We move parts trolleys through our assembly halls by hand and want driverless carts to do it. We need a small AGV that follows magnetic tape, drives under a trolley, couples to it and tows it. We'll run and repair the carts ourselves.

1. Quantity: 150 a year.
2. Load: trolleys of 300 kg gross, on their own wheels. On straight runs it starts them at 0.2 m/s², on the level and up 2% slopes. The halls are dry, with some dusty floors.
3. Speed: at least 0.5 m/s on straights, forward only. Bends go down to 700 mm radius, all on the level, and may be taken slower.
4. Trolleys: the frame's underside is 460 mm above the floor, with 650 mm clear between the legs. A 60 mm square hitch block hangs on the centreline, its underside at 403 mm, with a socket for a 20 mm tow pin. We want at least 15 mm of engagement. The cart won't always stop exactly under the socket.
5. Size: at most 1,100 mm long and 90 kg.
6. Floor joints: steps and dips of 5 mm must not cost it its pull.
7. Route: it reads our floor tags and the trolleys' tags, and talks to traffic control by radio.
8. Safety: to ISO 3691-4. It stops for a person by itself, also while it is between a trolley's legs.
9. Endurance: four hours of towing between charges. The batteries must come out without lifting the vehicle.
10. Breakdown: with the power dead, one person must be able to free the trolley and roll the cart away, using ordinary hand tools.
11. Repair: our fitters must reach fuses and terminals from above, and replace wheels and bearings with stock parts.

# The design

**What trolley and floor demand**

I allow 70 kg for the vehicle, so 370 kg has to move. With 2% rolling drag, a 2% slope and 0.2 m/s², the pull is 370 × (0.20 + 0.20 + 0.20) ≈ 220 N. On the level it is about 150 N. Most of it acts on the pin, 414 mm above the floor and halfway up its engagement, and I count all of it there. So it also tries to lift the nose. The hitch leaves little height, and everything must lie in line under the trolley.

**Getting the pull onto the floor**

Four casters carry the body. Drive wheels fixed to it would hang free over a 5 mm dip, so they get their own spring. A 5.8 N/mm spring gives 270 N and the drive unit's weight about 150 N: 420 N on the tyres. At a friction of 0.6 they grip with 252 N. In a 5 mm dip the spring loses 29 N and the guide drags about 10 N, which leaves 0.6 × 381 = 229 N. Ballast in the body would add none, as the casters would carry it.

A 12 mm rocker pin lets the axle tilt 1.5° each way. Over the 240 mm track that takes a 6 mm step under one wheel.

**Two wheels that steer themselves**

One steered wheel would need a steering motor and its own drive. Instead, two driven wheels sit on a swivelling unit and turn it by running at different speeds. It turns 90° each way.

The 30 mm swivel shaft also slides 10 mm up and down. At the motors' rated 260 N its two bearings, centred 179 and 244 mm above the floor, carry 260 × 244/65 = 976 N and 260 × 179/65 = 716 N. In plain bushes at a friction of 0.15 that drags 254 N, which would leave only 420 − 29 − 254 = 137 N on the tyres in a dip. Rotary-stroke ball bushings solve this.

**Motors inside 376 mm**

Each wheel needs 220 × 0.0625/2 = 6.9 N m. A 24 V, 100 W brushless gearmotor gives 0.318 × 30 × 0.85 ≈ 8.1 N m at 100 rpm, or 0.65 m/s on a 125 mm wheel.

Behind its mounting face each gearmotor is 138 mm long. Two of them end to end on the axle line, each with a 6 mm mounting plate and a 40 mm wheel, would put the tyre's corner √(184² + 62²) ≈ 194 mm from the swivel axis, and the wall's inner face is at 188. So one motor lies ahead of the axle and one behind, each driving through an equal pair of 16-tooth sprockets and a 06B chain. The unit then sweeps 167 mm. The axles run in 6004 bearings, so the gearheads carry no wheel load.

**A pin that can wait for its socket**

A pin driven upward by a screw or cam would jam against the hitch whenever the socket is out of line. Here a spring pushes the pin up, and a crank on a self-locking worm gearmotor only presses it down. The pin rests against the block and snaps in when the socket passes. The 3 N m motor gives 111 N at the 27 mm throw, against a spring of about 49 N.

The 50 mm stroke takes the pin's top from 375 to 425 mm, so it stands 22 mm in the hitch. The rated pull puts 260 × 121/66.5 = 473 N on the upper plain bush, or 1.2 MPa.

**Keeping the nose down and the body upright**

About the rear wheels, the tyres' load takes 420 × 0.485 = 204 N m of the vehicle's weight and the pull another 220 × 0.414 = 91 N m. The weight must supply 295 N m or the front casters lift. So the batteries go as far forward as the pin unit allows, a 15 mm steel caster beam and the switchgear lie in the nose, and the lid and its hatches are aluminium.

Sideways the margin is smaller. I estimate that about 110 N across the pin lifts the casters of one side. The control therefore caps the wheels' pull at 70 N over the sine of the swivel angle, and bends must be run at 0.1 m/s, with the drives stopped over 0.12. The control as drawn up still allows 0.25 and 0.3.

**Seeing and stopping**

A scanner looks out of a niche in the nose, above a 90 mm foam bumper. Two inductive sensors read the swivel's position from a steel vane, and a safety controller uses them to choose the scanner's field. Between a trolley's legs it allows a narrow field, but only at a creep, with the bumper as the last guard. Stop button, bumper and scanner all drop one contactor, and the power-off brakes close.

**Batteries and cables**

Two 12 V, 33 Ah blocks sit in a tray that slides out at the rear. Power runs along the right wall and most signals along the left. The drive unit's cables lie on its hood in a slack loop round the swivel and are gripped in the channel above, so turning doesn't pull on terminals. The hood is aluminium because the magnetic tape sensor hangs on it.

**Sheet, plate and bar at 150 a year**

Press tools and castings don't suit this number. The body is laser-cut sheet, 2 mm for the skin and 3 mm for floors and bridge, with tabs that locate the cross members in the walls before welding. That asks for bend radii equal to the gauge and slots with 0.2 mm of play. Threads in different pieces of the welded body may shift against each other, so the holes over them are about 1 mm wider than usual. The axle block is milled from 6061 bar, with a bearing seat bored from each end. Shafts are turned from C45 and ground where bearings run. The swivel shaft must also be hardened for its ball bushings, which isn't in the model yet.

**Building it and getting back in**

The body is welded and powder coated, then takes bumper, scanner, lamps and casters. The pin unit and drive unit are built on the bench and go in from below, the drive unit on four M8 bolts. Electrics, batteries, rear panel, deck and lid follow.

For service, the deck comes off with four screws and turns over onto the lid on its own cable loop, which opens the fuse block and the switchgear's terminals from above. The battery tray comes out after the rear panel, two wing screws and a plug. A jack screw under a plug in the lid lifts the tyres 10 mm in 14 turns of a 10 mm socket, and the vehicle then rolls on its casters with the brakes closed.

**Check against the brief**

- *300 kg at 0.2 m/s²:* not shown yet on clean floors. In a dip, 229 N of grip against 220 N is only 4% over, on an assumed friction of 0.6, which must be measured on your floors. On dust (friction 0.4) the grip is 168 N: enough on the level, **missed** on the slope, where (168 − 145)/370 leaves 0.06 m/s², and in a 5 mm dip, with 0.4 × 381 = 152 N, next to nothing. The full start there needs 220/0.4 = 550 N on the tyres, which would lift the nose. Can you keep the slopes swept, or accept a slower start that may fail in a dip?
- *Speed:* met, 0.65 m/s against 0.5.
- *700 mm bends:* the swivel stands at about 44°, where the cap allows 101 N against 73 N of drag. Met on the level, but a start inside a bend is slow.
- *Trolley fit:* met for height, width and engagement, which is 22 mm. The reader's cable arches to about 443 mm high and 271 mm left of centre. It is the most exposed item on the vehicle. Coupling is to be tested: creeping on takes up an error along the path, but across it the pin's chamfer allows only 2 mm beyond the socket's own play. If that proves too little, its tip needs a longer taper.
- *Length:* met, 970 mm of 1,100.
- *Mass:* estimated at 70 kg, though the pieces add up to nearer 80. To be weighed. At 80 kg the slope needs 225 N, which leaves only 4 N of grip in a dip.
- *Joints of 5 mm:* met for the drive wheels' reach, with 10 mm of spring travel and 6 mm of rocking, but their pull hangs on the friction above. How the 75 mm casters climb a step under tow is to be tested.
- *Tape, tags and radio:* met, each has its own unit.
- *ISO 3691-4:* to be tested. The field, still 0.6 m long, must first be set to reach 0.75 m ahead of the bumper. Worst case, downhill on dust, it stops in 0.65 × 0.115 + 0.65²/(2 × 0.45) = 0.54 m. The scanner's own response of about 80 ms adds 0.05 m, its measuring error 0.10 m and a vehicle of 80 kg 0.01 m, together 0.70 m. The 0.6 m field is 0.10 m too short. With the longer one the cart stops for obstacles a little sooner. Between a trolley's legs, from 0.12 m/s, the bumper yields 10 + 14 + 16 = 40 of its 48 mm: met by calculation.
- *Four hours:* to be tested. With half the drive power lost and 48 W for the controls, steady towing on the level takes 73 × 0.65/0.5 + 48 ≈ 143 W, or 572 of 792 Wh. That is the nominal charge: what aged blocks give at 6 A must still be worked out.
- *Battery removal:* met, from the rear.
- *Breakdown:* to be tested. The jack frees the wheels. The raised pin yields to about 25 N, but whether a hand can reach it through the hitch depends on the trolley's socket. If that is closed on top, the pin needs a release from outside, which the model lacks.
- *Repair:* met for wheels, bearings and chains, which are stock parts, and for the fuse block and the switchgear's terminals. Access isn't shown for the board's and drivers' rear plugs, which lie under the gutter and lid. To be tested for the 30 A main fuse: it sits on the battery tray's rear wall, about 110 mm below the lid and at the edge of its rear hatch's opening. Failing that, it must move inboard.

Two weak spots remain to be tested: the front casters' load at full pull, which at 70 kg needs the centre of mass 0.43 m ahead of the rear wheels where I estimate 0.40 (at 80 kg, 0.38 is enough; at 70 kg the lifting nose still leaves (275 − 91)/0.485 = 379 N on the tyres, or 227 N of grip), and an emergency stop in a bend, which can pass the side-pull limit for a moment. At 0.25 m/s that could tip the vehicle, as the moving ½ × 370 × 0.25² = 11.6 J could sway the pin by about 11.6/110 = 0.105 m. So bends must be slowed to 0.1 m/s, and take two and a half times as long. The moving ½ × 370 × 0.1² = 1.9 J can then sway the pin by only about 1.9/110 = 0.017 m. Against the lifting nose, about 3 kg must go onto the caster beam unless weighing shows better.

The tests under ISO 3691-4 and of stops in bends hold up the release, as no cart may run among people without them. So does your answer on the dusty slopes, where the start is missed.

design.py (build123d, millimetres) builds the pieces and their assembly, and ends with product, the parts list, where each made piece names the folder of its shop programs. Its other words: bodies: what moves as one, the first standing still; joins: how the copies of a body hold; joints: a tree, each at 0 in the pose drawn; stops: copies that meet at the end of a range; couples: gears, screws, belts and cables; followers: pushed along until they touch; rolls: how it runs on the floor; springs: their two ends; cables: drawn only; order: each copy with the way it comes from, and how far; show: about six seconds of the product at work; along: threaded on before the wire is fixed; yearly: how many are made in a year; spec: the ratings, loads, sizes and flows of such a product; drives: what moves each axis. Part 1 of 4:

FILE: design.py
"""Tape-following tunnel tugger: a welded sheet body on four casters and a sprung, swivelling two-wheel drive unit, with a tow pin in its lid.

x points right, y forward, z up; the origin lies on the floor under the middle of the body.
"""
import math

from build123d import *


# Sheet gauges; every inside bend radius equals the gauge
COVER = 1.5  # hatches, rear panel, gutter and chain guards
SKIN = 2
FRAME = 3
BRACKET = 4
STRIP = 5
PLATE = 6
HEAVY = 8
BEAM = 15
EDGE_BREAK = 0.3  # on the cut edges of body and covers that a hand meets, before coating

# Body
HALF_WIDTH = 190
INSIDE = HALF_WIDTH - SKIN
REAR, SHOULDER, NOSE, NOSE_R = -425, 421, 455, 535
SKIRT_Z, LEDGE_Z, DECK_Z, TOP_Z = 38, 300, 318, 332
EAVE_Z = DECK_Z - SKIN
WALL_TOP_Z = TOP_Z - 2 * SKIN
EAVE_Y, EAVE_W = (228, 418), 30
LID_REAR, LID_FRONT = -372, 220
LID_PLAY, PANEL_PLAY = 0.4, 1  # a side, for the welded body and its powder coat
LID_HALF, LID_NOTCH = HALF_WIDTH + LID_PLAY + SKIN, 2 * SKIN + 1
LID_SCREW_Y, LID_SCREW_Z = (-330, -160, 170), 312
HATCH_W, HATCH_L, HATCH_CORNER, HATCH_SCREWS = 246, 170, 16, (222, 124)
BATTERY_HATCH_Y, HEAD_PLATE_Y = -262, 11
HATCH_OPENING = (196, 140)
GUIDE_X, GUIDE_Y, GUIDE_D, GUIDE_H = 178, -391, 20, 33
PANEL_Y, PANEL_LOW_Z, PANEL_SCREW_X, PANEL_SCREW_Z = -412, 75, (-166, -102, 102, 166), 91
TONGUE_X, TONGUE_W = 100, 24
GAUGE_X, GAUGE_Z, GAUGE_W, GAUGE_L = -165, 226, 8, 104
GAUGE_STUDS = 120
REAR_FLOOR_END, FRONT_FLOOR_START = -46, 299
FLOOR_WINDOW_W, FLOOR_WINDOW_Y = 200, (-275, -62)  # guides and stops the battery tray's studs
TAIL_WINDOW, TAIL_WINDOW_Y = (150, 80), -345  # lightens the floor between the rear casters
PANEL_FOOT_GAP, PANEL_SWING = 1, 5
LIP = 25  # height of the stiffening flanges

# Control deck
DECK_SCREW_X, DECK_SCREW_Y = 170, (240, 407)
SCREEN_Y, BEZEL, SCREEN = 304, (208, 128, 6), (154, 80)
SCREEN_CUTOUT, SCREEN_SCREWS = (186, 106), (196, 80)
BUTTON_X, BUTTON_PITCH, BUTTON_Y = -36, 37, 386
BUTTONS = [(BUTTON_X + k * BUTTON_PITCH, BUTTON_Y) for k in range(4)]
STOP_AT, KEY_AT, RESET_AT = (140, 254), (-137, 325), (-137, 275)
PANEL_HOLE, SMALL_HOLE = 22.3, 12.2  # IEC 60947-5-1 mounting hole; 12 mm switches
DECK_LIP = (300, 20)
GUTTER_Y, GUTTER_W, GUTTER_Z, SPOUT = LID_FRONT + 2, 26, (292, 310), (14, 7)  # under the seam between lid and deck; the drain in each wall
DECK_SOCKET_AT, DECK_SOCKET_SCREWS = (254, 282), (24, 0)  # y, z on the left wall
DECK_SOCKET, DECK_PLUG, DECK_PLUG_NOSE = (36, 24, 22), (32, 18, 16), (26, 13, 10)  # 18 poles at 4.2 pitch
LOOM_SADDLE_AT, LOOM_TURN = (-112, 361), (88, 312)  # where the deck's leads are tied to it, and the far corner of their service loop
DOUBLER_HALF, DOUBLER_Y = 155, 402
HANDLE_Y, HANDLE_SPAN, HANDLE_H, HANDLE_D, HANDLE_R = 438, 92, 38, 8, 14

# Nose and wall fittings
NICHE_W, NICHE_Y, NICHE_TOP_Z, NICHE_LEAD_AT = 98, 408, 209, (11, 145)
WINDOW_ANGLE, WINDOW_Z = 4.8, (119, NICHE_TOP_Z + BRACKET + 0.3)
SCANNER_Y, SCANNER_D, SCANNER_H, SCANNER_SCREWS, VISOR_D = 453, 80, 86, [(-25, -20), (25, -20)], 88
LAMP_ANGLE, LAMP_Z, NUT_SAG = 14, 270, 0.11  # a flat nut stands off the nose's curve by the sag
BUMPER_Z, BUMPER_ANGLES, BUMPER_LEAD_ANGLE, BUMPER_LEAD_D = 62, (-16, 0, 16), 6, 10
BUMPER_DEPTH, BUMPER_H, BUMPER_W, BUMPER_EDGE, BUMPER_RAIL = 90, 48, 372, 12, 10  # it yields 48 before the scanner's visor is reached
FLOOR_LEAD_AT, LEAD_WAY_D = (-68, 426), 20
ISOLATOR_AT, CHARGE_AT = (10, 250), (-45, 250)  # y, z on the right wall
SOCKET_AT, FITTING_SCREWS = (-298, 252), (0, 20)  # y, z of the battery socket on the right wall
BATTERY_SOCKET, PLUG_NOSE, PLUG_GRIP = (34, 36, 16), (14, 28, 10), 0.04
SADDLES, SADDLE_Z, SADDLE = [(1, 130), (-1, 130), (-1, -20), (-1, -200)], 262, (36, 38)  # side and y of each
ELBOW_AT, ELBOW_LEAN = (-105, 158), 25

# Casters: 75 x 38 wheel, 95 x 64 plate with holes on 78 x 45
CASTER_D, CASTER_W, CASTER_H, CASTER_TRAIL = 75, 38, 102, 30
CASTER_PLATE, CASTER_BOLTS = (95, 64, 3), (78, 45)  # the plates lie across the body
CASTER_DROP = CASTER_H - CASTER_D / 2
REAR_CASTERS = [(-135, -370), (135, -370)]
FRONT_CASTERS = [(-112, 355), (112, 355)]
PAD, PAD_WINDOW, BEAM_W, BEAM_Y = (96, 68), (54, 34), 364, (305, 407)
FLOOR_TOP_Z, FRONT_FLOOR_Z = CASTER_H + HEAVY + FRAME, CASTER_H + BEAM + FRAME

# Head
PIN_Y = -25
DRUM_D, DRUM_H, DRUM_EDGE, DRUM_HOLE = 170, 41, 7, 23
HEAD_OPENING, HEAD_POSTS, HEAD_POST_H = 156, (80, 116), 45
HEAD_Z = WALL_TOP_Z + HEAD_POST_H + SKIN
ARM_TIP, ARM_Y = -224, (-64, -24)
ARM_SCREWS = [(-HEAD_POSTS[0] / 2, -HEAD_POSTS[1] / 2), (-16, -36)]
READER_AT, READER, READER_LIFT = (-120, -38), (144, 40), 5
READER_SCREWS = [(-66, 4), (36, -12)]
READER_PLUG, READER_PLUG_LEAN, READER_PLUG_L = (63, 4), 20, 13
RADIO_X, RADIO_Y, RADIO_H = (-2, 124), (-52, -24), 10
RADIO_SCREWS = [(8, -71), (HEAD_POSTS[0] / 2, -HEAD_POSTS[1] / 2)]
ANTENNA_X, ANTENNA_L, ANTENNA_SWING = 106, 95, 18
RADIO_PLUG_AT, RADIO_PLUG_L, RADIO_LEAD_AT, RADIO_LEAD_D = (104, -41), 8, (166, -67), 12

# Drive unit, measured from the swivel axis
SWIVEL_Y, SWIVEL_TURN, SPRING_TRAVEL, ROCK = 115, 90, 10, 1.5  # the rocker takes a 6 mm step under one wheel
WHEEL_D, WHEEL_W, TRACK, TREAD = 125, 40, 240, 10
AXLE_Z = WHEEL_D / 2
BLOCK_HALF, BLOCK_W, BLOCK_Z = 52, 60, (30, 135)
BEARING = (20, 42, 12)  # 6004-2RS
BEARING_X, BEARING_FLOAT, BEARING_RELIEF = (10, 40), 0.2, 34
BEARING_SEAT = BEARING[1] - 0.02  # N7; the block is warmed to 80 C to take its bearings
BLOCK_SCREWS = [(y, z) for z in (39, 112) for y in (-21, 21)]
BLOCK_TAP, HOOD_TAP = 12, 11
BLOCK_DOWELS, DOWEL_DEPTH, DOWEL_SEAT, DOWEL_SLIP = [(-21, 92), (21, 92)], 10, 5.98, 6.2
ROCKER_Z, ROCKER_D, ROCKER_LOCK_Y = 112, 12, 20
TANG_T, TANG_Z = 22, (98, 136)
SHAFT_D, SHAFT_PLAY = 30, 0.01  # h5
POCKET = (2 * ((SHAFT_D - SHAFT_PLAY) / 2 / math.cos(math.radians(ROCK)) + (BLOCK_Z[1] - ROCKER_Z) * math.tan(math.radians(ROCK))), TANG_T + 0.1)
POCKET_R, POCKET_FLOOR_Z = 5.5, 95
AXLE_X, COLLAR_D, AXLE_TAP = (8, 126.5), 25, 20
KEY_X, KEY_W, KEY_SEAT, KEY_TOP = (61, 124), 6, 6.5, 12.8  # DIN 6885 A 6 x 6 x 63
SPROCKET_X, SPROCKET_L, SPROCKET_TEETH, SPROCKET_T = 59.5, 28, 16, 5.3
CHAIN_PITCH, CHAIN_ROLLER, CHAIN_PIN, CHAIN_SPAN = 9.525, 6.35, 13.5, 8  # ISO 606 06B-1
PITCH_R = CHAIN_PITCH / 2 / math.sin(math.pi / SPROCKET_TEETH)
MOTOR_Y = CHAIN_SPAN * CHAIN_PITCH
HUB_X, HUB_BOSS_D, HUB_DISH_D = (SPROCKET_X + SPROCKET_L, SPROCKET_X + SPROCKET_L + WHEEL_W), 36, 90
END_WASHER = (32, 4)
GEARHEAD, GEARHEAD_OFFSET, GEARHEAD_BOLTS, CHAIN_TAKE_UP = 90, 18, 73.5, 3  # 90 mm gearhead, 104 bolt circle
GEARHEAD_SHAFT, GEARHEAD_PILOT = 15, 36
MOTOR_PLATE_Y, MOTOR_PLATE_Z = 126, (25, 130)
GUARD_X, GUARD_Y, GUARD_H, GUARD_SKIRT = 96.5, (-33, 111), 66, 30  # over 3 mm from both chain and wheel
GUARD_FEET, GUARD_FOOT_H = ((0, 26), (MOTOR_Y, 56)), 20  # y and width of each
GUARD_SCREWS = [(y, AXLE_Z + GUARD_H / 2 + 11) for y in (0, MOTOR_Y - 16, MOTOR_Y + 16)]
HOOD_W, HOOD_L, HOOD_SCREWS, SENSOR_LOW_Z = 100, 262, (76, 42), 25
HOOD_NECK_Y, HOOD_WING, HOOD_LEAD_AT = 119, (142, 64), (-68, 69)
CLIPS, CLIP_WALL, CLIP_ARM = {8: (-68, 14), 5: (-58, 38)}, 1.2, 12  # by the cable's diameter; each leads its cable past the swivel housing
SENSOR_SCREWS, SENSOR_SCREW_Z, SENSOR_GRIP = 56, 48, 18
BUSH = (SHAFT_D + 0.03, 45, 65)  # sealed rotary-stroke ball bushing, bore F6
HOUSING_D, HOUSING_FLANGE, HOUSING_BOLTS, HOUSING_DROP, HOUSING_LIP = 55, (82, 10), 69, 64, (40, 1.5)  # the drop lies below the flange's seat
HOUSING_SPIGOT = HOUSING_LIP[1] + 2 * BUSH[2] + 0.5 - HOUSING_DROP
CHANNEL_Z = BLOCK_Z[1] + SPRING_TRAVEL + HOUSING_DROP + PLATE
HOUSING_TOP_Z = CHANNEL_Z - PLATE + HOUSING_SPIGOT
CHANNEL_L, CHANNEL_W, CHANNEL_H, CHANNEL_BOLTS, SEAT_W = 368, 136, 36, (340, 70), 32
DISC_Z, DISC_D, DISC_FLATS, DISC_SEAT, DISC_PLAY, LUG_W, LUG_R = HOUSING_TOP_Z + SPRING_TRAVEL, 66, 24, 5, 0.3, 16, 56
SWIVEL_SENSOR, SWIVEL_SENSOR_GAP, SWIVEL_SENSOR_Z = (12, 45), 2, DISC_Z - 26
BEND_ANGLE, END_ANGLE = 12, 75  # of the swivel: beyond the first one sensor has left the vane, beyond the second both
VANE_Z, VANE_WINDOW_H = (SWIVEL_SENSOR_Z - 24, DISC_Z + 5), SWIVEL_SENSOR[0] + 2 * SPRING_TRAVEL + 4
VANE_R, VANE_ANGLE, VANE_WINDOW_ANGLE = DISC_D / 2 + FRAME, 90 + BEND_ANGLE, 90 - END_ANGLE
SHAFT_NUT_H, SHAFT_THREAD, SHAFT_BORE, SHAFT_BORE_Z = 8, 27, 20, 150
SHAFT_TOP_Z = DISC_Z + HEAVY + SHAFT_NUT_H
THRUST = (8, 19, 7)
SPRING_Z = SHAFT_BORE_Z + THRUST[2]
SPRING_D, SPRING_WIRE, SPRING_COILS, SPRING_FITTED, SPRING_FREE = 19, 3, 35, 146, 193  # 5.8 N/mm, 270 N
SPRING_TOP_Z, CAP_Z = SPRING_Z + SPRING_FITTED, SHAFT_TOP_Z + SPRING_TRAVEL + 1
CAP_SPAN, CAP_L, CAP_Y, CAP_SCREWS, CAP_TONGUE = 108, 176, (-22, 36), (152, 34), 28
CAP_NOTCH_Z = DISC_Z - SPRING_TRAVEL - 3
PILOT_D, PILOT_L, PILOT_COLLAR, PILOT_THREAD, PILOT_SLOT, PILOT_RANGE = 12, 22, (18, 3), 8, (1.5, 2), 3.5
JACK_Y, JACK_THREAD, JACK_PITCH, JACK_L, JACK_COLLAR_D, JACK_HEX = 48, 12, 1.5, 30, 38, 10
JACK_GAP, JACK_WAY_D = SPRING_TRAVEL + 1, 22  # under the vane when parked; the hole in the lid above it

# Tow pin unit, measured from the pin's axis
PIN_D, PIN_PLAY, PIN_STROKE, PIN_LOW_Z, PIN_THREAD, PIN_BORE, PIN_BORE_L = 20, 0.04, 50, 210, 16, 11, 84
BRIDGE_W, BRIDGE_SCREWS = 146, (72, 50)
PIN_FRAME_TOP_Z = WALL_TOP_Z - FRAME
PIN_FRAME_X, PIN_FRAME_Y, PIN_FRAME_LOW_Z = (-74, 48), (-38, 47), 185
PIN_BUSH = (PIN_D, 23, 20)  # wrapped bush, ISO 3547
PIN_GUIDE_D, PIN_GUIDE_Z, PIN_FLANGE, PIN_BOLTS = 30, (-42.5, 45), (54, 8), 43  # its ends lie below and above the flange's seat
PIN_BUFFER = (19.5, 30, 4)  # polyurethane washer, stretched onto the pin; it meets the guide's lower end when the pin snaps up
CAM_Z, CAM_W, CAM_T, CAM_Y, CAM_BORE = 262, 20, 10, 27, 8
CAM_CLEAR = 4  # of the parked roller and the slot's upper end over the raised lift plate, so that the buffer alone stops the pin
CAM_THROW = (PIN_STROKE + CAM_CLEAR) / 2
ROLLER, ROLLER_SHIM = (6, 19, 6), (6.1, 10, 1)  # 626-2RS
LIFT_Z = CAM_Z - CAM_THROW - ROLLER[1] / 2
LIFT_X, LIFT_Y, TAB_W, TAB_END = (-63, 36), (-16, CAM_Y - ROLLER_SHIM[2]), 12, 50
OVERTRAVEL = 1.5  # below the cam's lowest point, so that the cam never jams the tab in its slot
LIMIT_X, LIMIT_GAP, LIMIT_L = -41, 1, 26
CAM_SENSOR = (0, CAM_Z + CAM_THROW + 5)  # x, z: it sees the arm when that is parked upright, wherever the pin stands
LIMITS = [(LIMIT_X, LIFT_Z - BRACKET / 2 + lift) for lift in (0, PIN_STROKE)]
WORM_SCREWS = [(x, z) for x in (-9, 33) for z in (-14, 14)]
ROD_D, ROD_L, ROD_DEPTH, ROD_SEAT = 6, 100, 9, 5.97
PLUG_Z, PLUG_THREAD, PLUG_SLOT = (175, 192), 12, 2
PIN_SPRING_D, PIN_SPRING_WIRE, PIN_SPRING_COILS, PIN_SPRING_FREE = 10, 1.2, 62, 202
PIN_SPRING_FITTED = PIN_LOW_Z + PIN_BORE_L - PLUG_Z[1]

# Batteries and electrics
BATTERY, BATTERY_Y, TERMINALS = (130, 195, 165), -155, (40, -76)  # 12 V 33 Ah blocks, as far forward as the pin unit allows
BATTERY_PLAY, FOAM, FOAM_GAP = 4, (240, 30, 6), 4
LINER, LINER_X, LINER_Z = (50, 12, 3), 98, 13  # foam that takes up the batteries' tolerance
TRAY = (2 * BATTERY[0] + BATTERY_PLAY + 2 * SKIN, BATTERY[1] + BATTERY_PLAY + 2 * SKIN, 110)
TRAY_TONGUE, TRAY_SCREWS, TRAY_RIM, TRAY_LIP, STRAP_W = (130, 58), [(-40, -132), (40, -132)], 34, 20, 40
TRAY_GRIP_H, TRAY_GRIP, TRAY_GRIP_Z, TRAY_GRIP_LIP = 84, (100, 32), 52, 14
TRAY_WINDOW, TRAY_SIDE_WINDOW = (90, 130), (150, 60)
TRAY_STUD, TRAY_STUDS = (5, 8), [(s * (FLOOR_WINDOW_W / 2 - 4), 86) for s in (-1, 1)]
TRAY_PIN, TRAY_PINS, TRAY_PIN_SLOT = (5, 12), [(-60, 13), (60, 13)], (12, 6)  # studs in its front lip, x and z; they enter the floor's flange and hold that end down
FUSE_AT, FUSE_HOLDER, FUSE_EARS, FUSE_STUDS = (105, 68), (26, 44, 24), (72, 4), 58  # x, z on the tray's rear wall
STRAP_SCREWS = [(s * (TRAY[0] / 2 + 13), 0) for s in (-1, 1)]
TRAY_Z = FLOOR_TOP_Z + SKIN
SHELF_Y, SHELF_Z, BULKHEAD_Y, BULKHEAD_TOP_Z = 246, 180, (186, 305), 228
BOARD, BOARD_SCREWS, BOARD_PROPS, BOARD_LIFT = (190, 100, 1.6), (180, 90), (60, 90), 10
BOARD_Z = SHELF_Z - SKIN + BOARD_LIFT
DRIVER_X, DRIVER_SCREWS = 128, 90
RAIL_Y, RAIL_L, RAIL_SCREWS = 360, 316, 304  # EN 60715 rail 35 x 7.5
RAIL_UNITS = {  # x, width, length, height over the floor, poles in a row, decks of terminals
    "safety controller": (-113.5, 45, 101, 124, 8, 2), "speed monitor": (-79.5, 22.5, 101, 124, 4, 2), "converter": (-41.5, 52.5, 90, 62, 4, 1), "terminals": (11.5, 53, 48, 48, 6, 1),
    "fuse block": (64.5, 52.5, 81, 66, 3, 1), "contactor": (113.5, 45, 85, 112, 4, 1), "end clamp": (141, 9.5, 46, 36, 0, 0),
}
RAIL_SHOULDER, DRIVER_PLUGS, DRIVER_H = 0.7, 66, 30
SOCKETS = {  # on the controller board: x, y, poles; sockets that take the same plug have supply and signals on the same pins
    "trolley reader": (-79.5, -44, 4), "tag reader": (-66, -44, 4), "tape sensor": (-52.5, -44, 4), "pin down": (-19, -44, 3), "pin up": (-7, -44, 3), "cam parked": (5, -44, 3),
    "pin motor": (40, -44, 2), "pin supply": (50, -44, 2), "touch panel": (64, -44, 4), "radio": (78, -44, 4),
    "left driver": (-89, 0, 7), "right driver": (89, 0, 7),
    "supply": (-57, 44, 2), "charger": (-42, 44, 3), "safety": (-14, 44, 6), "buttons": (14, 44, 5),
    "scanner": (44, 44, 4), "left lamp": (60, 44, 2), "horn": (70, 44, 2), "right lamp": (80, 44, 2),
}
SOCKET_SERIES = {"pin motor": "VH", "scanner": "PH"}  # JST; the others are XH

# Tabs that locate the cross members in the walls; they are welded and ground flush
WALL_TAB, WALL_TAB_PLAY = 24, 0.2
WALL_TABS = {  # top, gauge, and y of each tab
    "rear floor": (FLOOR_TOP_Z, FRAME, (-370, -90)), "front floor": (FRONT_FLOOR_Z, FRAME, (325, 395)), "ledge": (LEDGE_Z, SKIN, (-395,)),
    "bridge": (WALL_TOP_Z, FRAME, (PIN_Y - 40, PIN_Y + 40)), "bulkhead": (SHELF_Z, SKIN, (215, 275)), "seat": (CHANNEL_Z + HEAVY, HEAVY, (SWIVEL_Y - 40, SWIVEL_Y + 40)),
}

PITCH = {3: 0.5, 4: 0.7, 5: 0.8, 6: 1, 8: 1.25}
CLEAR = {3: 3.4, 4: 4.5, 5: 5.5, 6: 6.6, 8: 9}
WIDE = {5: 6.6, 8: 10}  # clearance holes over threads that lie in different pieces of the welded body
CLINCH = {4: (5.4, 7.9), 5: (6.4, 8.7)}  # shank and body of a self-clinching nut
STANDOFF_D = 4.2
WASHER = {6: (6.4, 12, 1.6), 8: (8.4, 16, 1.6), 12: (13, 24, 2.5), 16: (17, 30, 3)}  # ISO 7089
LOCK_WASHER = (8.4, 15, 0.8)  # DIN 6798 A
THIN_NUT = {8: (8, 13, 4), 12: (12, 18, 6)}  # ISO 4035
GASKET, GASKET_SQUEEZE = (22, 29, 1.5), 0.35
X, Y, Z = Vector(1, 0, 0), Vector(0, 1, 0), Vector(0, 0, 1)
ORIGIN = [(0, 0)]


# Patterns and features

def grid(pitch, about=(0, 0)):
    """The corners of a rectangle, or the ends of a line."""
    return sorted({(about[0] + i * pitch[0] / 2, about[1] + j * pitch[1] / 2) for i in (-1, 1) for j in (-1, 1)})


def bolt_circle(d):
    return grid((d / math.sqrt(2),) * 2)


def level(z):
    return Plane.XY.offset(z)


def across(y):
    """The plane at y, with x and z as its axes; it faces the rear."""
    return Plane.XZ.offset(-y)


def on_nose(angle, z, inset=0):
    """A plane that touches the nose so many degrees left of its middle, about the nose's own centre."""
    out = Vector(-math.sin(math.radians(angle)), math.cos(math.radians(angle)), 0)
    return Plane(out * (NOSE_R - inset) + Z * z, x_dir=Z, z_dir=out)


def drill(plane, spots, d, depth=None):
    """Round holes into a plane, or right through."""
    with BuildSketch(plane) as holes:
        with Locations(*spots):
            Circle(d / 2)
    extrude(holes.sketch, -(depth or 500), both=depth is None, mode=Mode.SUBTRACT)


def tap(plane, spots, d, depth):
    """Blind threads, drilled three pitches deeper."""
    drill(plane, spots, d, depth)
    drill(plane, spots, round(d - PITCH[d], 1), depth + 3 * PITCH[d])


def boss(plane, spots, d, height, sides=0):
    """Round bosses on a plane, or prisms of d across flats."""
    with BuildSketch(plane) as bosses:
        with Locations(*spots):
            RegularPolygon(d / 2, sides, major_radius=False) if sides else Circle(d / 2)
    extrude(bosses.sketch, height)


def pad(plane, spots, size, height, r=0, mode=Mode.ADD):
    """Rectangular pads on a plane, or pockets."""
    with BuildSketch(plane) as pads:
        with Locations(*spots):
            RectangleRounded(size[0], size[1], r) if r else Rectangle(size[0], size[1])
    extrude(pads.sketch, height, mode=mode)


def panel(plane, corners, height, r=0):
    """A flat of any outline, its corners rounded by r."""
    with BuildSketch(plane) as outline:
        with BuildLine():
            Polyline(*corners, close=True)
        make_face()
        if r:
            fillet(outline.vertices(), r)
    extrude(outline.sketch, height, dir=plane.z_dir)


def turned(profile):
    """A profile of (radius, z), revolved about z."""
    with BuildSketch(Plane.XZ) as half:
        with BuildLine():
            Polyline(*profile, close=True)
        make_face()
    revolve(half.sketch, Axis.Z)


def flange(middle, length, out, up, height, t, relief=False):
    """Folds an edge of a sheet. middle: the middle of the sharp outside corner; out: away from the sheet; height: over the outside."""
    plane = Plane(middle, x_dir=out, z_dir=out.cross(up))
    with BuildSketch(plane) as setback:
        Rectangle(2 * t, t, align=(Align.MAX, Align.MIN))
    extrude(setback.sketch, length / 2, both=True, mode=Mode.SUBTRACT)
    if relief:
        with BuildSketch(Plane(middle, x_dir=out, z_dir=up)) as reliefs:
            with Locations(*grid((0, length + t))):
                Rectangle(5.5 * t, t)
        extrude(reliefs.sketch, t, mode=Mode.SUBTRACT)
    with BuildSketch(plane) as bend:
        with BuildLine():
            RadiusArc((-2 * t, 0), (0, 2 * t), -2 * t)
            Polyline((0, 2 * t), (0, height), (-t, height), (-t, 2 * t))
            RadiusArc((-t, 2 * t), (-2 * t, t), t)
            Line((-2 * t, t), (-2 * t, 0))
        make_face()
    extrude(bend.sketch, length / 2, both=True)


def bowed(plane, half_width, start, r, t):
    """A flat that runs from y = start to the curve of the nose."""
    corner = NOSE - NOSE_R + math.sqrt(r ** 2 - half_width ** 2)
    with BuildSketch(plane) as outline:
        with BuildLine():
            Polyline((-half_width, corner), (-half_width, start), (half_width, start), (half_width, corner))
            RadiusArc((half_width, corner), (-half_width, corner), -r)
        make_face()
    extrude(outline.sketch, t, dir=Z)


def swept(section, angle, mode=Mode.ADD):
    """A section of (radius, z), swept about z by the angle to both sides of +y."""
    with BuildSketch(Plane.YZ.rotated((0, 0, -angle))) as cut:
        with BuildLine():
            Polyline(*section, close=True)
        make_face()
    revolve(cut.sketch, Axis.Z, 2 * angle, mode=mode)


# Welded body

def wall_tabs(member, origin_y=0):
    """Tabs on both ends of a cross member whose top lies at z = 0."""
    _, t, places = WALL_TABS[member]
    pad(Plane.XY, [(s * INSIDE, y - origin_y) for s in (-1, 1) for y in places], (2 * SKIN, WALL_TAB), -t)


def side_wall(side):
    """The outer face lies at x = 0; side is -1 on the left."""
    step = LID_REAR + 5
    with BuildPart() as wall:
        panel(Plane.YZ, [(REAR, SKIRT_Z), (SHOULDER, SKIRT_Z), (SHOULDER, EAVE_Z - 6), (EAVE_Y[1], EAVE_Z - 6), (EAVE_Y[1], EAVE_Z), (EAVE_Y[0], EAVE_Z),
                         (EAVE_Y[0], EAVE_Z - 6), (EAVE_Y[0] - 3, EAVE_Z - 6), (EAVE_Y[0] - 3, EAVE_Z), (LID_FRONT - 5, EAVE_Z), (LID_FRONT - 5, WALL_TOP_Z),
                         (step, WALL_TOP_Z), (step, LEDGE_Z), (REAR, LEDGE_Z)], -side * SKIN)
        fillet(wall.edges().filter_by(Axis.X).group_by(Axis.Y)[0], 3)
        flange((0, sum(EAVE_Y) / 2, EAVE_Z), EAVE_Y[1] - EAVE_Y[0], Z, X * -side, EAVE_W, SKIN)
        drill(level(EAVE_Z), [(side * (DECK_SCREW_X - HALF_WIDTH), y) for y in DECK_SCREW_Y], CLINCH[5][0], SKIN)
        drill(Plane.YZ, [(y, LID_SCREW_Z) for y in LID_SCREW_Y], CLINCH[4][0])
        for top, t, places in WALL_TABS.values():
            pad(Plane.YZ, [(y, top - t / 2) for y in places], (WALL_TAB + WALL_TAB_PLAY, t + WALL_TAB_PLAY), -side * SKIN, mode=Mode.SUBTRACT)
        pad(Plane.YZ, [(GUTTER_Y, GUTTER_Z[0] + (SPOUT[1] - WALL_TAB_PLAY) / 2)], (SPOUT[0] + WALL_TAB_PLAY, SPOUT[1]), -side * SKIN, mode=Mode.SUBTRACT)
        if side < 0:
            drill(Plane.YZ, [ELBOW_AT], 16.3)
            drill(Plane.YZ, grid(DECK_SOCKET_SCREWS, DECK_SOCKET_AT), CLEAR[4])
        else:
            drill(Plane.YZ, [ISOLATOR_AT, CHARGE_AT], PANEL_HOLE)
            drill(Plane.YZ, grid(FITTING_SCREWS, SOCKET_AT), CLEAR[4])
    return wall.part


def make_left_wall():
    return side_wall(-1)


def make_right_wall():
    return side_wall(1)


NOSE_ANGLE = math.degrees(math.asin(INSIDE / NOSE_R))


def make_nose():
    """Rolled about the z axis."""
    with BuildPart() as nose:
        swept([(NOSE_R - SKIN, SKIRT_Z), (NOSE_R, SKIRT_Z), (NOSE_R, EAVE_Z), (NOSE_R - SKIN, EAVE_Z)], NOSE_ANGLE)
        swept([(NOSE_R - 9, WINDOW_Z[0]), (NOSE_R + 9, WINDOW_Z[0]), (NOSE_R + 9, WINDOW_Z[1]), (NOSE_R - 9, WINDOW_Z[1])], WINDOW_ANGLE, Mode.SUBTRACT)
        for angle in (-LAMP_ANGLE, 0, LAMP_ANGLE):
            drill(on_nose(angle, LAMP_Z, -1), ORIGIN, PANEL_HOLE, 9)
        for angle in BUMPER_ANGLES:
            drill(on_nose(angle, BUMPER_Z, -1), ORIGIN, CLEAR[5], 9)
        drill(on_nose(BUMPER_LEAD_ANGLE, BUMPER_Z, -1), ORIGIN, BUMPER_LEAD_D, 9)
    return nose.part


def make_scanner_niche():
    """Welded to floor and nose behind the window, so that the scanner stands outside the electrical bay."""
    depth = NOSE - NOSE_R + math.sqrt((NOSE_R - SKIN) ** 2 - (NICHE_W / 2) ** 2) - NICHE_Y
    height, middle = NICHE_TOP_Z - FRONT_FLOOR_Z, (NICHE_TOP_Z + FRONT_FLOOR_Z) / 2
    with BuildPart() as niche:
        pad(Plane.XZ, [(0, middle)], (NICHE_W, height), -SKIN)
        for out in (X, -X):
            flange(out * NICHE_W / 2 + Z * middle, height, out, Y, depth, SKIN)
        drill(Plane.XZ, [NICHE_LEAD_AT], LEAD_WAY_D)
    return niche.part


def make_scanner_visor():
    """Roofs the niche, and reaches out through the window to guard the scanner."""
    with BuildPart() as visor:
        bowed(Plane.XY, NICHE_W / 2, NICHE_Y - SKIN, NOSE_R - SKIN, BRACKET)
        boss(Plane.XY, [(0, SCANNER_Y)], VISOR_D, BRACKET)
    return visor.part


def make_gutter():
    """Catches what runs through the seam between lid and deck. Its ends are welded tight, and its floor runs out through a drain in each wall. The origin lies under its middle."""
    with BuildPart() as gutter:
        pad(Plane.XY, ORIGIN, (2 * INSIDE, GUTTER_W), COVER)
        for out in (Y, -Y):
            flange(out * GUTTER_W / 2, 2 * INSIDE, out, Z, GUTTER_Z[1] - GUTTER_Z[0], COVER)
        pad(Plane.XY, ORIGIN, (2 * HALF_WIDTH, SPOUT[0]), COVER)
    return gutter.part


def make_ledge():
    front = LID_REAR + 8
    with BuildPart() as ledge:
        pad(Plane.XY, [(0, (REAR + front) / 2)], (2 * INSIDE, front - REAR), -SKIN)
        flange((0, front, -SKIN), 2 * INSIDE, Y, Z, LIP, SKIN)
        wall_tabs("ledge")
        pad(Plane.XY, grid((2 * TONGUE_X, 0), (0, PANEL_Y + COVER)), (TONGUE_W + 0.6, 2 * COVER), -SKIN, mode=Mode.SUBTRACT)
        drill(Plane.XY, grid((2 * GUIDE_X, 0), (0, GUIDE_Y)), CLEAR[5])
    return ledge.part


def make_rear_floor():
    """The top face lies at z = 0."""
    start = PANEL_Y + COVER
    with BuildPart() as floor:
        pad(Plane.XY, [(0, (start + REAR_FLOOR_END) / 2)], (2 * INSIDE, REAR_FLOOR_END - start), -FRAME)
        flange((0, start, 0), 2 * INSIDE, -Y, -Z, FLOOR_TOP_Z - PANEL_LOW_Z - 1, FRAME)
        flange((0, REAR_FLOOR_END, -FRAME), 2 * INSIDE, Y, Z, LIP, FRAME)
        wall_tabs("rear floor")
        pad(Plane.XY, [(0, sum(FLOOR_WINDOW_Y) / 2)], (FLOOR_WINDOW_W, FLOOR_WINDOW_Y[1] - FLOOR_WINDOW_Y[0]), -FRAME, 3, Mode.SUBTRACT)
        pad(Plane.XY, [(0, TAIL_WINDOW_Y)], TAIL_WINDOW, -FRAME, 12, Mode.SUBTRACT)
        drill(across(start), [(x, PANEL_SCREW_Z - FLOOR_TOP_Z) for x in PANEL_SCREW_X], CLINCH[5][0], FRAME)
        drill(Plane.XY, [spot for caster in REAR_CASTERS for spot in grid(CASTER_BOLTS, caster)], CLEAR[8])
        drill(Plane.XY, [(x, BATTERY_Y + y) for x, y in TRAY_SCREWS], CLINCH[5][0])
        pad(across(REAR_FLOOR_END), TRAY_PINS, TRAY_PIN_SLOT, FRAME, 2, Mode.SUBTRACT)
    return floor.part


def make_front_floor():
    """The top face lies at z = 0."""
    with BuildPart() as floor:
        bowed(level(-FRAME), INSIDE, FRONT_FLOOR_START, NOSE_R - SKIN, FRAME)
        wall_tabs("front floor")
        drill(Plane.XY, grid((RAIL_SCREWS, 0), (0, RAIL_Y)), WIDE[5])
        drill(Plane.XY, [(x, SCANNER_Y + y) for x, y in SCANNER_SCREWS], CLEAR[4])
        drill(Plane.XY, [FLOOR_LEAD_AT], LEAD_WAY_D)
    return floor.part


def make_caster_pad():
    with BuildPart() as plate:
        pad(Plane.XY, ORIGIN, PAD, HEAVY, 5)
        pad(Plane.XY, ORIGIN, PAD_WINDOW, HEAVY, 8, Mode.SUBTRACT)
        drill(Plane.XY, grid(CASTER_BOLTS), 8)
    return plate.part


def make_caster_beam():
    """Keeps both swivel casters in one plane, and takes the rail's screws."""
    with BuildPart() as beam:
        pad(Plane.XY, [(0, sum(BEAM_Y) / 2)], (BEAM_W, BEAM_Y[1] - BEAM_Y[0]), BEAM, 8)
        drill(Plane.XY, [spot for caster in FRONT_CASTERS for spot in grid(CASTER_BOLTS, caster)], 8)
        drill(Plane.XY, grid((RAIL_SCREWS, 0), (0, RAIL_Y)), 5)
    return beam.part


def make_channel_seat():
    """The edge at x = 0 is welded to the wall."""
    with BuildPart() as seat:
        pad(Plane.XY, [(-SEAT_W / 2, 0)], (SEAT_W, CHANNEL_W), HEAVY)
        fillet(seat.edges().filter_by(Axis.Z).group_by(Axis.X)[0], 5)
        pad(Plane.XY, [(0, y - SWIVEL_Y) for y in WALL_TABS["seat"][2]], (2 * SKIN, WALL_TAB), HEAVY)
        drill(Plane.XY, grid((0, CHANNEL_BOLTS[1]), (CHANNEL_BOLTS[0] / 2 - INSIDE, 0)), 8)
    return seat.part


def make_bridge():
    """Takes the tow pin's pull to both walls; the origin lies on its top, on the pin's axis."""
    with BuildPart() as bridge:
        pad(Plane.XY, ORIGIN, (2 * INSIDE, BRIDGE_W), -FRAME)
        for out in (Y, -Y):
            flange(out * BRIDGE_W / 2, 2 * INSIDE, out, -Z, LIP, FRAME)
        wall_tabs("bridge", PIN_Y)
        drill(Plane.XY, ORIGIN, PIN_FLANGE[0] + 1)
        drill(Plane.XY, grid(BRIDGE_SCREWS), CLEAR[6])
        drill(Plane.XY, grid(HEAD_POSTS), CLINCH[4][0])
        drill(Plane.XY, grid((HATCH_SCREWS[0], 0), (0, HEAD_PLATE_Y - HATCH_SCREWS[1] / 2 - PIN_Y)), 12)
        drill(Plane.XY, [(RADIO_LEAD_AT[0], RADIO_LEAD_AT[1] - PIN_Y)], LEAD_WAY_D)
    return bridge.part


BOARD_HOLES = grid(BOARD_SCREWS) + grid(BOARD_PROPS)
DRIVER_HOLES = grid((2 * DRIVER_X, DRIVER_SCREWS))


def make_bulkhead():
    """A step from wall to wall that shuts the electrical bay off from the wheels, and carries the board and the drivers. The origin lies on its top, under the board's middle."""
    rear, front = (y - SHELF_Y for y in BULKHEAD_Y)
    with BuildPart() as bulkhead:
        pad(Plane.XY, [(0, (rear + front) / 2)], (2 * INSIDE, front - rear), -SKIN)
        flange((0, rear, -SKIN), 2 * INSIDE, -Y, Z, BULKHEAD_TOP_Z - SHELF_Z + SKIN, SKIN)
        flange((0, front, 0), 2 * INSIDE, Y, -Z, SHELF_Z - FRONT_FLOOR_Z, SKIN)
        wall_tabs("bulkhead", SHELF_Y)
        drill(Plane.XY, BOARD_HOLES, STANDOFF_D)
        drill(Plane.XY, DRIVER_HOLES, CLINCH[4][0])
    return bulkhead.part


# Covers

def make_lid():
    """Aluminium like its hatches, which leaves the vehicle's weight low and forward. The top face lies at z = 0."""
    width, length, middle, notch = 2 * LID_HALF, LID_FRONT - LID_REAR, (LID_FRONT + LID_REAR) / 2, LID_NOTCH
    with BuildPart() as lid:
        pad(Plane.XY, [(0, middle)], (width, length), -SKIN)
        pad(Plane.XY, grid((width, length), (0, middle)), (2 * notch, 2 * notch), -SKIN, mode=Mode.SUBTRACT)
        flange((0, LID_FRONT, 0), width - 2 * notch, Y, -Z, TOP_Z - DECK_Z - 0.5, SKIN)
        flange((0, LID_REAR, 0), width - 2 * notch, -Y, -Z, TOP_Z - LEDGE_Z - 0.5, SKIN)
        for out in (X, -X):
            flange(out * width / 2 + Y * middle, length - 2 * notch, out, -Z, TOP_Z - LEDGE_Z, SKIN)
        drill(Plane.YZ, [(y, LID_SCREW_Z - TOP_Z) for y in LID_SCREW_Y], CLEAR[5])
        pad(Plane.XY, [(0, BATTERY_HATCH_Y)], HATCH_OPENING, -SKIN, 12, Mode.SUBTRACT)
        drill(Plane.XY, [(0, PIN_Y)], HEAD_OPENING)
        drill(Plane.XY, grid(HATCH_SCREWS, (0, BATTERY_HATCH_Y)) + grid(HATCH_SCREWS, (0, HEAD_PLATE_Y)), CLINCH[4][0])
        drill(Plane.XY, [RADIO_LEAD_AT], RADIO_LEAD_D)
        drill(Plane.XY, [(0, SWIVEL_Y + JACK_Y)], JACK_WAY_D)
    return lid.part


def make_battery_hatch():
    with BuildPart() as hatch:
        pad(Plane.XY, ORIGIN, (HATCH_W, HATCH_L), COVER)
        chamfer(hatch.edges().filter_by(Axis.Z), HATCH_CORNER)
        drill(Plane.XY, grid(HATCH_SCREWS), CLEAR[4])
    return hatch.part


def make_head_plate():
    pin = [(0, PIN_Y - HEAD_PLATE_Y)]
    with BuildPart() as plate:
        pad(Plane.XY, ORIGIN, (HATCH_W, HATCH_L), COVER)
        chamfer(plate.edges().filter_by(Axis.Z), HATCH_CORNER)
        boss(Plane.XY, pin, DRUM_D + 2, COVER)
        drill(Plane.XY, pin, HEAD_OPENING)
        drill(Plane.XY, grid(HATCH_SCREWS), CLEAR[4])
    return plate.part


def make_rear_panel():
    """The outer face lies at y = 0. With its screws out it stands on its returns, its tongues still in the ledge, until its foot is swung out."""
    half, top, low = INSIDE - PANEL_PLAY, LEDGE_Z - SKIN - 0.5, FLOOR_TOP_Z + PANEL_FOOT_GAP
    with BuildPart() as cover:
        pad(Plane.XZ, [(0, (PANEL_LOW_Z + top) / 2)], (2 * half, top - PANEL_LOW_Z), -COVER)
        pad(Plane.XZ, grid((2 * TONGUE_X, 0), (0, LEDGE_Z + PANEL_FOOT_GAP - 4)), (TONGUE_W, 10), -COVER)
        for out in (X, -X):
            flange(out * half + Z * (low + top - 10) / 2, top - 10 - low, out, Y, 14, COVER, relief=True)
        pad(Plane.XZ, [(GAUGE_X, GAUGE_Z)], (GAUGE_W, GAUGE_L), -COVER, 2, Mode.SUBTRACT)
        drill(Plane.XZ, grid((0, GAUGE_STUDS), (GAUGE_X, GAUGE_Z)), 3)
        drill(Plane.XZ, [(x, PANEL_SCREW_Z) for x in PANEL_SCREW_X], CLEAR[5])
    return cover.part


def make_deck():
    with BuildPart() as deck:
        bowed(Plane.XY, HALF_WIDTH, LID_FRONT + 1, NOSE_R, SKIN)
        fillet(deck.edges().filter_by(Axis.Z), 2)
        flange((0, LID_FRONT + 1, SKIN), DECK_LIP[0], -Y, -Z, DECK_LIP[1], SKIN, relief=True)
        pad(Plane.XY, [(0, SCREEN_Y)], SCREEN_CUTOUT, SKIN, 2, Mode.SUBTRACT)
        drill(Plane.XY, grid(SCREEN_SCREWS, (0, SCREEN_Y)), CLEAR[3])
        drill(Plane.XY, BUTTONS + [STOP_AT], PANEL_HOLE)
        drill(Plane.XY, [KEY_AT, RESET_AT], SMALL_HOLE)
        drill(Plane.XY, grid((HANDLE_SPAN, 0), (0, HANDLE_Y)), CLEAR[4])
        drill(Plane.XY, [(s * DECK_SCREW_X, y) for s in (-1, 1) for y in DECK_SCREW_Y], WIDE[5])
    return deck.part


def make_doubler():
    """Lies under the deck, on the handle's screws, and takes a lift at the handle out to the deck's screws."""
    with BuildPart() as doubler:
        bowed(Plane.XY, DOUBLER_HALF, DOUBLER_Y, NOSE_R - 2 * SKIN, STRIP)
        fillet(doubler.edges().filter_by(Axis.Z), 3)
        drill(Plane.XY, grid((HANDLE_SPAN, 0), (0, HANDLE_Y)), CLEAR[4])
    return doubler.part


HANDLE_TAP = 11


def make_handle():
    half = HANDLE_SPAN / 2
    with BuildPart() as handle:
        with BuildLine(Plane.XZ) as path:
            FilletPolyline((-half, 0), (-half, HANDLE_H), (half, HANDLE_H), (half, 0), radius=HANDLE_R)
        with BuildSketch():
            with Locations((-half, 0)):
                Circle(HANDLE_D / 2)
        sweep(path=path.line)
        tap(Plane.XY.rotated((180, 0, 0)), grid((HANDLE_SPAN, 0)), 4, HANDLE_TAP)
    return handle.part


GUIDE_PROFILE = [(0, GUIDE_H), (3, GUIDE_H), (GUIDE_D / 2, 17), (GUIDE_D / 2, 0), (0, 0)]
GUIDE_TAP = 15


def make_corner_guide():
    """Fends the trolley's frame off the lid's corner."""
    with BuildPart() as guide:
        turned(GUIDE_PROFILE)
        tap(Plane.XY.rotated((180, 0, 0)), ORIGIN, 5, GUIDE_TAP)
    return guide.part


DRUM_NUTS = [ARM_SCREWS[1], RADIO_SCREWS[0]]


def make_drum():
    """Guards the pin's bearing; the origin lies on its top."""
    with BuildPart() as drum:
        boss(Plane.XY, ORIGIN, DRUM_D, -DRUM_H)
        fillet(drum.edges().filter_by(GeomType.CIRCLE).sort_by(Axis.Z)[-1], DRUM_EDGE)
        offset(amount=-SKIN, openings=drum.faces().sort_by(Axis.Z)[0])
        drill(Plane.XY, ORIGIN, DRUM_HOLE)
        drill(Plane.XY, grid(HEAD_POSTS), CLEAR[4])
        drill(Plane.XY, DRUM_NUTS, CLINCH[4][0])
    return drum.part


READER_STANDOFFS = [(READER_AT[0] + x, READER_AT[1] + y) for x, y in READER_SCREWS]


def make_reader_arm():
    """The origin lies on the pin's axis."""
    rear, front = ARM_Y
    with BuildPart() as arm:
        panel(Plane.XY, [(ARM_TIP, rear), (-62, rear), (-40, rear - 10), (-5, rear - 16), (-5, front), (ARM_TIP + 28, front), (ARM_TIP, rear + 16)], STRIP, 4)
        drill(Plane.XY, ARM_SCREWS, CLEAR[4])
        drill(Plane.XY, READER_STANDOFFS, STANDOFF_D)
    return arm.part


# Drive unit

def make_axle_block():
    """The origin lies on the floor, on the swivel axis."""
    low, top = BLOCK_Z
    with BuildPart() as block:
        pad(level(low), ORIGIN, (2 * BLOCK_HALF, BLOCK_W), top - low)
        drill(Plane.YZ, [(0, AXLE_Z)], BEARING_RELIEF)
        for turn in (0, 180):
            end = Plane.YZ.rotated((0, 0, turn)).offset(BLOCK_HALF)
            drill(end, [(0, AXLE_Z)], BEARING_SEAT, BLOCK_HALF - BEARING_X[0] + BEARING_FLOAT)
            tap(end, BLOCK_SCREWS, 6, BLOCK_TAP)
            drill(end, BLOCK_DOWELS, DOWEL_SEAT, DOWEL_DEPTH + 1)
            drill(end, BLOCK_DOWELS, 5.8, DOWEL_DEPTH + 2)
        chamfer(block.edges().filter_by(GeomType.CIRCLE).filter_by(lambda e: abs(e.radius - BEARING_SEAT / 2) < 0.01 and abs(e.arc_center.X) > BLOCK_HALF - 1), 0.5)
        pad(level(top), ORIGIN, POCKET, POCKET_FLOOR_Z - top, POCKET_R, Mode.SUBTRACT)
        drill(Plane.XZ, [(0, ROCKER_Z)], ROCKER_D)
        drill(level(top), [(0, ROCKER_LOCK_Y)], 6, top - ROCKER_Z)
        tap(level(top), grid(HOOD_SCREWS), 5, HOOD_TAP)
    return block.part


def make_motor_plate():
    """Holds the axle's bearings in and carries a gearmotor, in slots that tension the chain; a spanner reaches its bolts behind the chain."""
    low, top = MOTOR_PLATE_Z
    with BuildPart() as plate:
        panel(Plane.YZ, [(-BLOCK_W / 2, low), (MOTOR_PLATE_Y, low), (MOTOR_PLATE_Y, top), (-BLOCK_W / 2, top)], PLATE, 6)
        drill(Plane.YZ, [(0, AXLE_Z)], BEARING_RELIEF)
        drill(Plane.YZ, BLOCK_SCREWS, CLEAR[6])
        drill(Plane.YZ, BLOCK_DOWELS, DOWEL_SLIP)
        drill(Plane.YZ, GUARD_SCREWS, 4)
        with BuildSketch(Plane.YZ):
            with Locations(*grid((GEARHEAD_BOLTS,) * 2, (MOTOR_Y, AXLE_Z + GEARHEAD_OFFSET))):
                SlotCenterToCenter(CHAIN_TAKE_UP, CLEAR[6])
            with Locations((MOTOR_Y, AXLE_Z)):
                SlotCenterToCenter(CHAIN_TAKE_UP, GEARHEAD_PILOT + 0.5)
        extrude(amount=PLATE, mode=Mode.SUBTRACT)
    return plate.part


def make_chain_guard():
    """A shallow pan between chain and wheel, screwed to the motor plate by a foot at each end."""
    (rear, front), plate, notch = GUARD_Y, BLOCK_HALF + PLATE, 2 * COVER + 1
    face, size, middle = Plane.YZ.offset(GUARD_X), (front - rear, GUARD_H), Vector(GUARD_X, sum(GUARD_Y) / 2, AXLE_Z)
    with BuildPart() as guard:
        pad(face, [(middle.Y, AXLE_Z)], size, -COVER)
        pad(face, grid(size, (middle.Y, AXLE_Z)), (2 * notch, 2 * notch), -COVER, mode=Mode.SUBTRACT)
        for out in (Y, -Y):
            flange(middle + out * size[0] / 2, GUARD_H - 2 * notch, out, -X, GUARD_SKIRT, COVER)
        flange(middle - Z * GUARD_H / 2, size[0] - 2 * notch, -Z, -X, GUARD_SKIRT, COVER)
        flange(middle + Z * GUARD_H / 2, size[0] - 2 * notch, Z, -X, GUARD_X - plate, COVER)
        for y, width in GUARD_FEET:
            flange((plate, y, AXLE_Z + GUARD_H / 2 - COVER), width, -X, Z, GUARD_FOOT_H, COVER, relief=True)
        drill(Plane.YZ, [(0, AXLE_Z)], HUB_BOSS_D + 4)
        drill(Plane.YZ, GUARD_SCREWS, CLEAR[4])
    return guard.part


SEAT_R, JOURNAL_R = BEARING[0] / 2 + 0.004, BEARING[0] / 2 - 0.01  # k5 under the bearings, g6 under the hubs
COLLAR_X = (BEARING_X[0] + BEARING[2], BEARING_X[1])
AXLE_PROFILE = [(0, AXLE_X[1]), (JOURNAL_R - 1, AXLE_X[1]), (JOURNAL_R, AXLE_X[1] - 1), (JOURNAL_R, BLOCK_HALF + 1), (SEAT_R, BLOCK_HALF), (SEAT_R, COLLAR_X[1]), (COLLAR_D / 2, COLLAR_X[1]),
                (COLLAR_D / 2, COLLAR_X[0]), (SEAT_R, COLLAR_X[0]), (SEAT_R, AXLE_X[0] + 1), (SEAT_R - 1, AXLE_X[0]), (0, AXLE_X[0])]

def make_axle():
    """z runs outward from the middle of the drive unit; the keyway faces +x."""
    with BuildPart() as axle:
        turned(AXLE_PROFILE)
        with BuildSketch(Plane.YZ.offset(KEY_SEAT)):
            with Locations((0, sum(KEY_X) / 2)):
                SlotOverall(KEY_X[1] - KEY_X[0], KEY_W, rotation=90)
        extrude(amount=KEY_W, mode=Mode.SUBTRACT)
        tap(level(AXLE_X[1]), ORIGIN, 8, AXLE_TAP)
    return axle.part


def ring_profile(bore, d, length, c=0.5):
    return [(bore / 2, length - c), (bore / 2 + c, length), (d / 2 - c, length), (d / 2, length - c), (d / 2, 0), (bore / 2, 0)]


SPACER = (20.25, 27, SPROCKET_X - BLOCK_HALF)


def make_axle_spacer():
    with BuildPart() as spacer:
        turned(ring_profile(*SPACER))
    return spacer.part


def make_end_washer():
    with BuildPart() as washer:
        turned(ring_profile(CLEAR[8], *END_WASHER))
    return washer.part


CLIP_SCREWS = [(s * (x + arm), s * y) for (x, y), arm in ((CLIPS[8], -CLIP_ARM), (CLIPS[5], CLIP_ARM)) for s in (1, -1)]


def make_hood():
    """Covers the motors and the tyres, bears the cable loops and carries both floor sensors; not magnetic. The origin lies under its top."""
    quarter = [HOOD_WING, (HOOD_W / 2, HOOD_NECK_Y), (HOOD_W / 2, HOOD_L / 2)]
    half = quarter + [(-x, y) for x, y in quarter[::-1]]
    with BuildPart() as hood:
        panel(Plane.XY, half + [(-x, -y) for x, y in half], FRAME)
        fillet(hood.edges().filter_by(Axis.Z).filter_by(lambda e: abs(e.center().X) > HOOD_W), 12)
        for out in (Y, -Y):
            flange(out * HOOD_L / 2 + Z * FRAME, HOOD_W, out, -Z, BLOCK_Z[1] + FRAME - SENSOR_LOW_Z, FRAME)
        drill(Plane.XY, ORIGIN, HOUSING_D + 7)
        drill(Plane.XY, grid(HOOD_SCREWS), CLEAR[5])
        drill(Plane.XY, [(s * HOOD_LEAD_AT[0], s * HOOD_LEAD_AT[1]) for s in (1, -1)], LEAD_WAY_D)
        drill(Plane.XY, CLIP_SCREWS, CLINCH[4][0])
        drill(Plane.XZ, grid((SENSOR_SCREWS, 0), (0, SENSOR_SCREW_Z - BLOCK_Z[1])), CLINCH[4][0])
    return hood.part


HOUSING_R, HOUSING_BORE_R = (HOUSING_D - 0.1) / 2, (BUSH[1] - 0.01) / 2  # K7, with retaining compound
BUSH_Z = HOUSING_LIP[1] - HOUSING_DROP
HOUSING_LOWER = [(HOUSING_R - 1, -HOUSING_DROP), (HOUSING_R, 1 - HOUSING_DROP), (HOUSING_R, -HOUSING_FLANGE[1]), (HOUSING_FLANGE[0] / 2, -HOUSING_FLANGE[1])]
HOUSING_UPPER = [(HOUSING_R - 1, HOUSING_SPIGOT), (HOUSING_R, HOUSING_SPIGOT - 1), (HOUSING_R, 0), (HOUSING_FLANGE[0] / 2, 0)]
HOUSING_INSIDE = [(HOUSING_BORE_R + 0.5, HOUSING_SPIGOT), (HOUSING_BORE_R, HOUSING_SPIGOT - 0.5), (HOUSING_BORE_R, BUSH_Z), (HOUSING_LIP[0] / 2, BUSH_Z), (HOUSING_LIP[0] / 2, -HOUSING_DROP)]


def make_swivel_housing():
    """Holds two ball bushings, 65 apart, in which the shaft rolls as it turns and as it slides. The motors' rated pull puts 980 N on the lower and 720 N on the upper one,
    an eighth of their static rating; with their seals they drag 10 N. The origin lies on the flange's seat."""
    with BuildPart() as housing:
        turned(HOUSING_LOWER + HOUSING_UPPER[::-1] + HOUSING_INSIDE)
        drill(Plane.XY, bolt_circle(HOUSING_BOLTS), CLEAR[6])
    return housing.part


JACK_COLLAR_H = VANE_Z[0] - JACK_GAP - CHANNEL_Z - WASHER[12][2]
JACK_TOP = JACK_COLLAR_H + 2 + JACK_HEX
JACK_SHANK = [(JACK_THREAD / 2 - 1.2, -JACK_L), (JACK_THREAD / 2, 1.2 - JACK_L), (JACK_THREAD / 2, 0), (JACK_COLLAR_D / 2, 0)]
JACK_HEAD = [(JACK_THREAD / 2 - 1, JACK_TOP), (JACK_THREAD / 2, JACK_TOP - 1), (JACK_THREAD / 2, JACK_COLLAR_H), (JACK_COLLAR_D / 2 - 1, JACK_COLLAR_H), (JACK_COLLAR_D / 2, JACK_COLLAR_H - 1)]
JACK_THREAD_END = -2.3


def make_jack_screw():
    """Parked, it is screwed down tight on its washer. Backed out 14 turns, its greased collar lifts the vane, and so the tyres, 10 mm,
    so that the vehicle rolls on its casters with the brakes closed. The origin lies under the collar."""
    with BuildPart() as jack:
        turned([(0, -JACK_L), *JACK_SHANK, *JACK_HEAD[::-1], (0, JACK_TOP)])
        with BuildSketch(level(JACK_TOP)):
            Circle(JACK_THREAD)
            RegularPolygon(JACK_HEX / 2, 6, major_radius=False, mode=Mode.SUBTRACT)
        extrude(amount=-JACK_HEX, mode=Mode.SUBTRACT)
    return jack.part


SHAFT_R, SHAFT_STEP_Z = (SHAFT_D - SHAFT_PLAY) / 2, DISC_Z + DISC_SEAT
SHAFT_PROFILE = [(0, SHAFT_TOP_Z), (SHAFT_THREAD / 2 - 1.2, SHAFT_TOP_Z), (SHAFT_THREAD / 2, SHAFT_TOP_Z - 1.2), (SHAFT_THREAD / 2, SHAFT_STEP_Z), (SHAFT_R - 0.5, SHAFT_STEP_Z),
                 (SHAFT_R, SHAFT_STEP_Z - 0.5), (SHAFT_R, TANG_Z[0] + 1), (SHAFT_R - 1, TANG_Z[0]), (0, TANG_Z[0])]
SHAFT_THREAD_END = SHAFT_STEP_Z + 2.3


def make_swivel_shaft():
    with BuildPart() as shaft:
        turned(SHAFT_PROFILE)
        drill(level(SHAFT_TOP_Z), ORIGIN, SHAFT_BORE, SHAFT_TOP_Z - SHAFT_BORE_Z)
        pad(level(TANG_Z[0]), grid((0, TANG_T + 10)), (SHAFT_D, 10), TANG_Z[1] - TANG_Z[0], mode=Mode.SUBTRACT)
        pad(level(DISC_Z), grid((0, DISC_FLATS + 10)), (SHAFT_D, 10), SHAFT_TOP_Z - DISC_Z, mode=Mode.SUBTRACT)
        drill(Plane.XZ, [(0, ROCKER_Z)], ROCKER_D)
    return shaft.part


def pin_profile(d, length, c=1):
    return [(0, length), (d / 2 - c, length), (d / 2, length - c), (d / 2, c), (d / 2 - c, 0), (0, 0)]
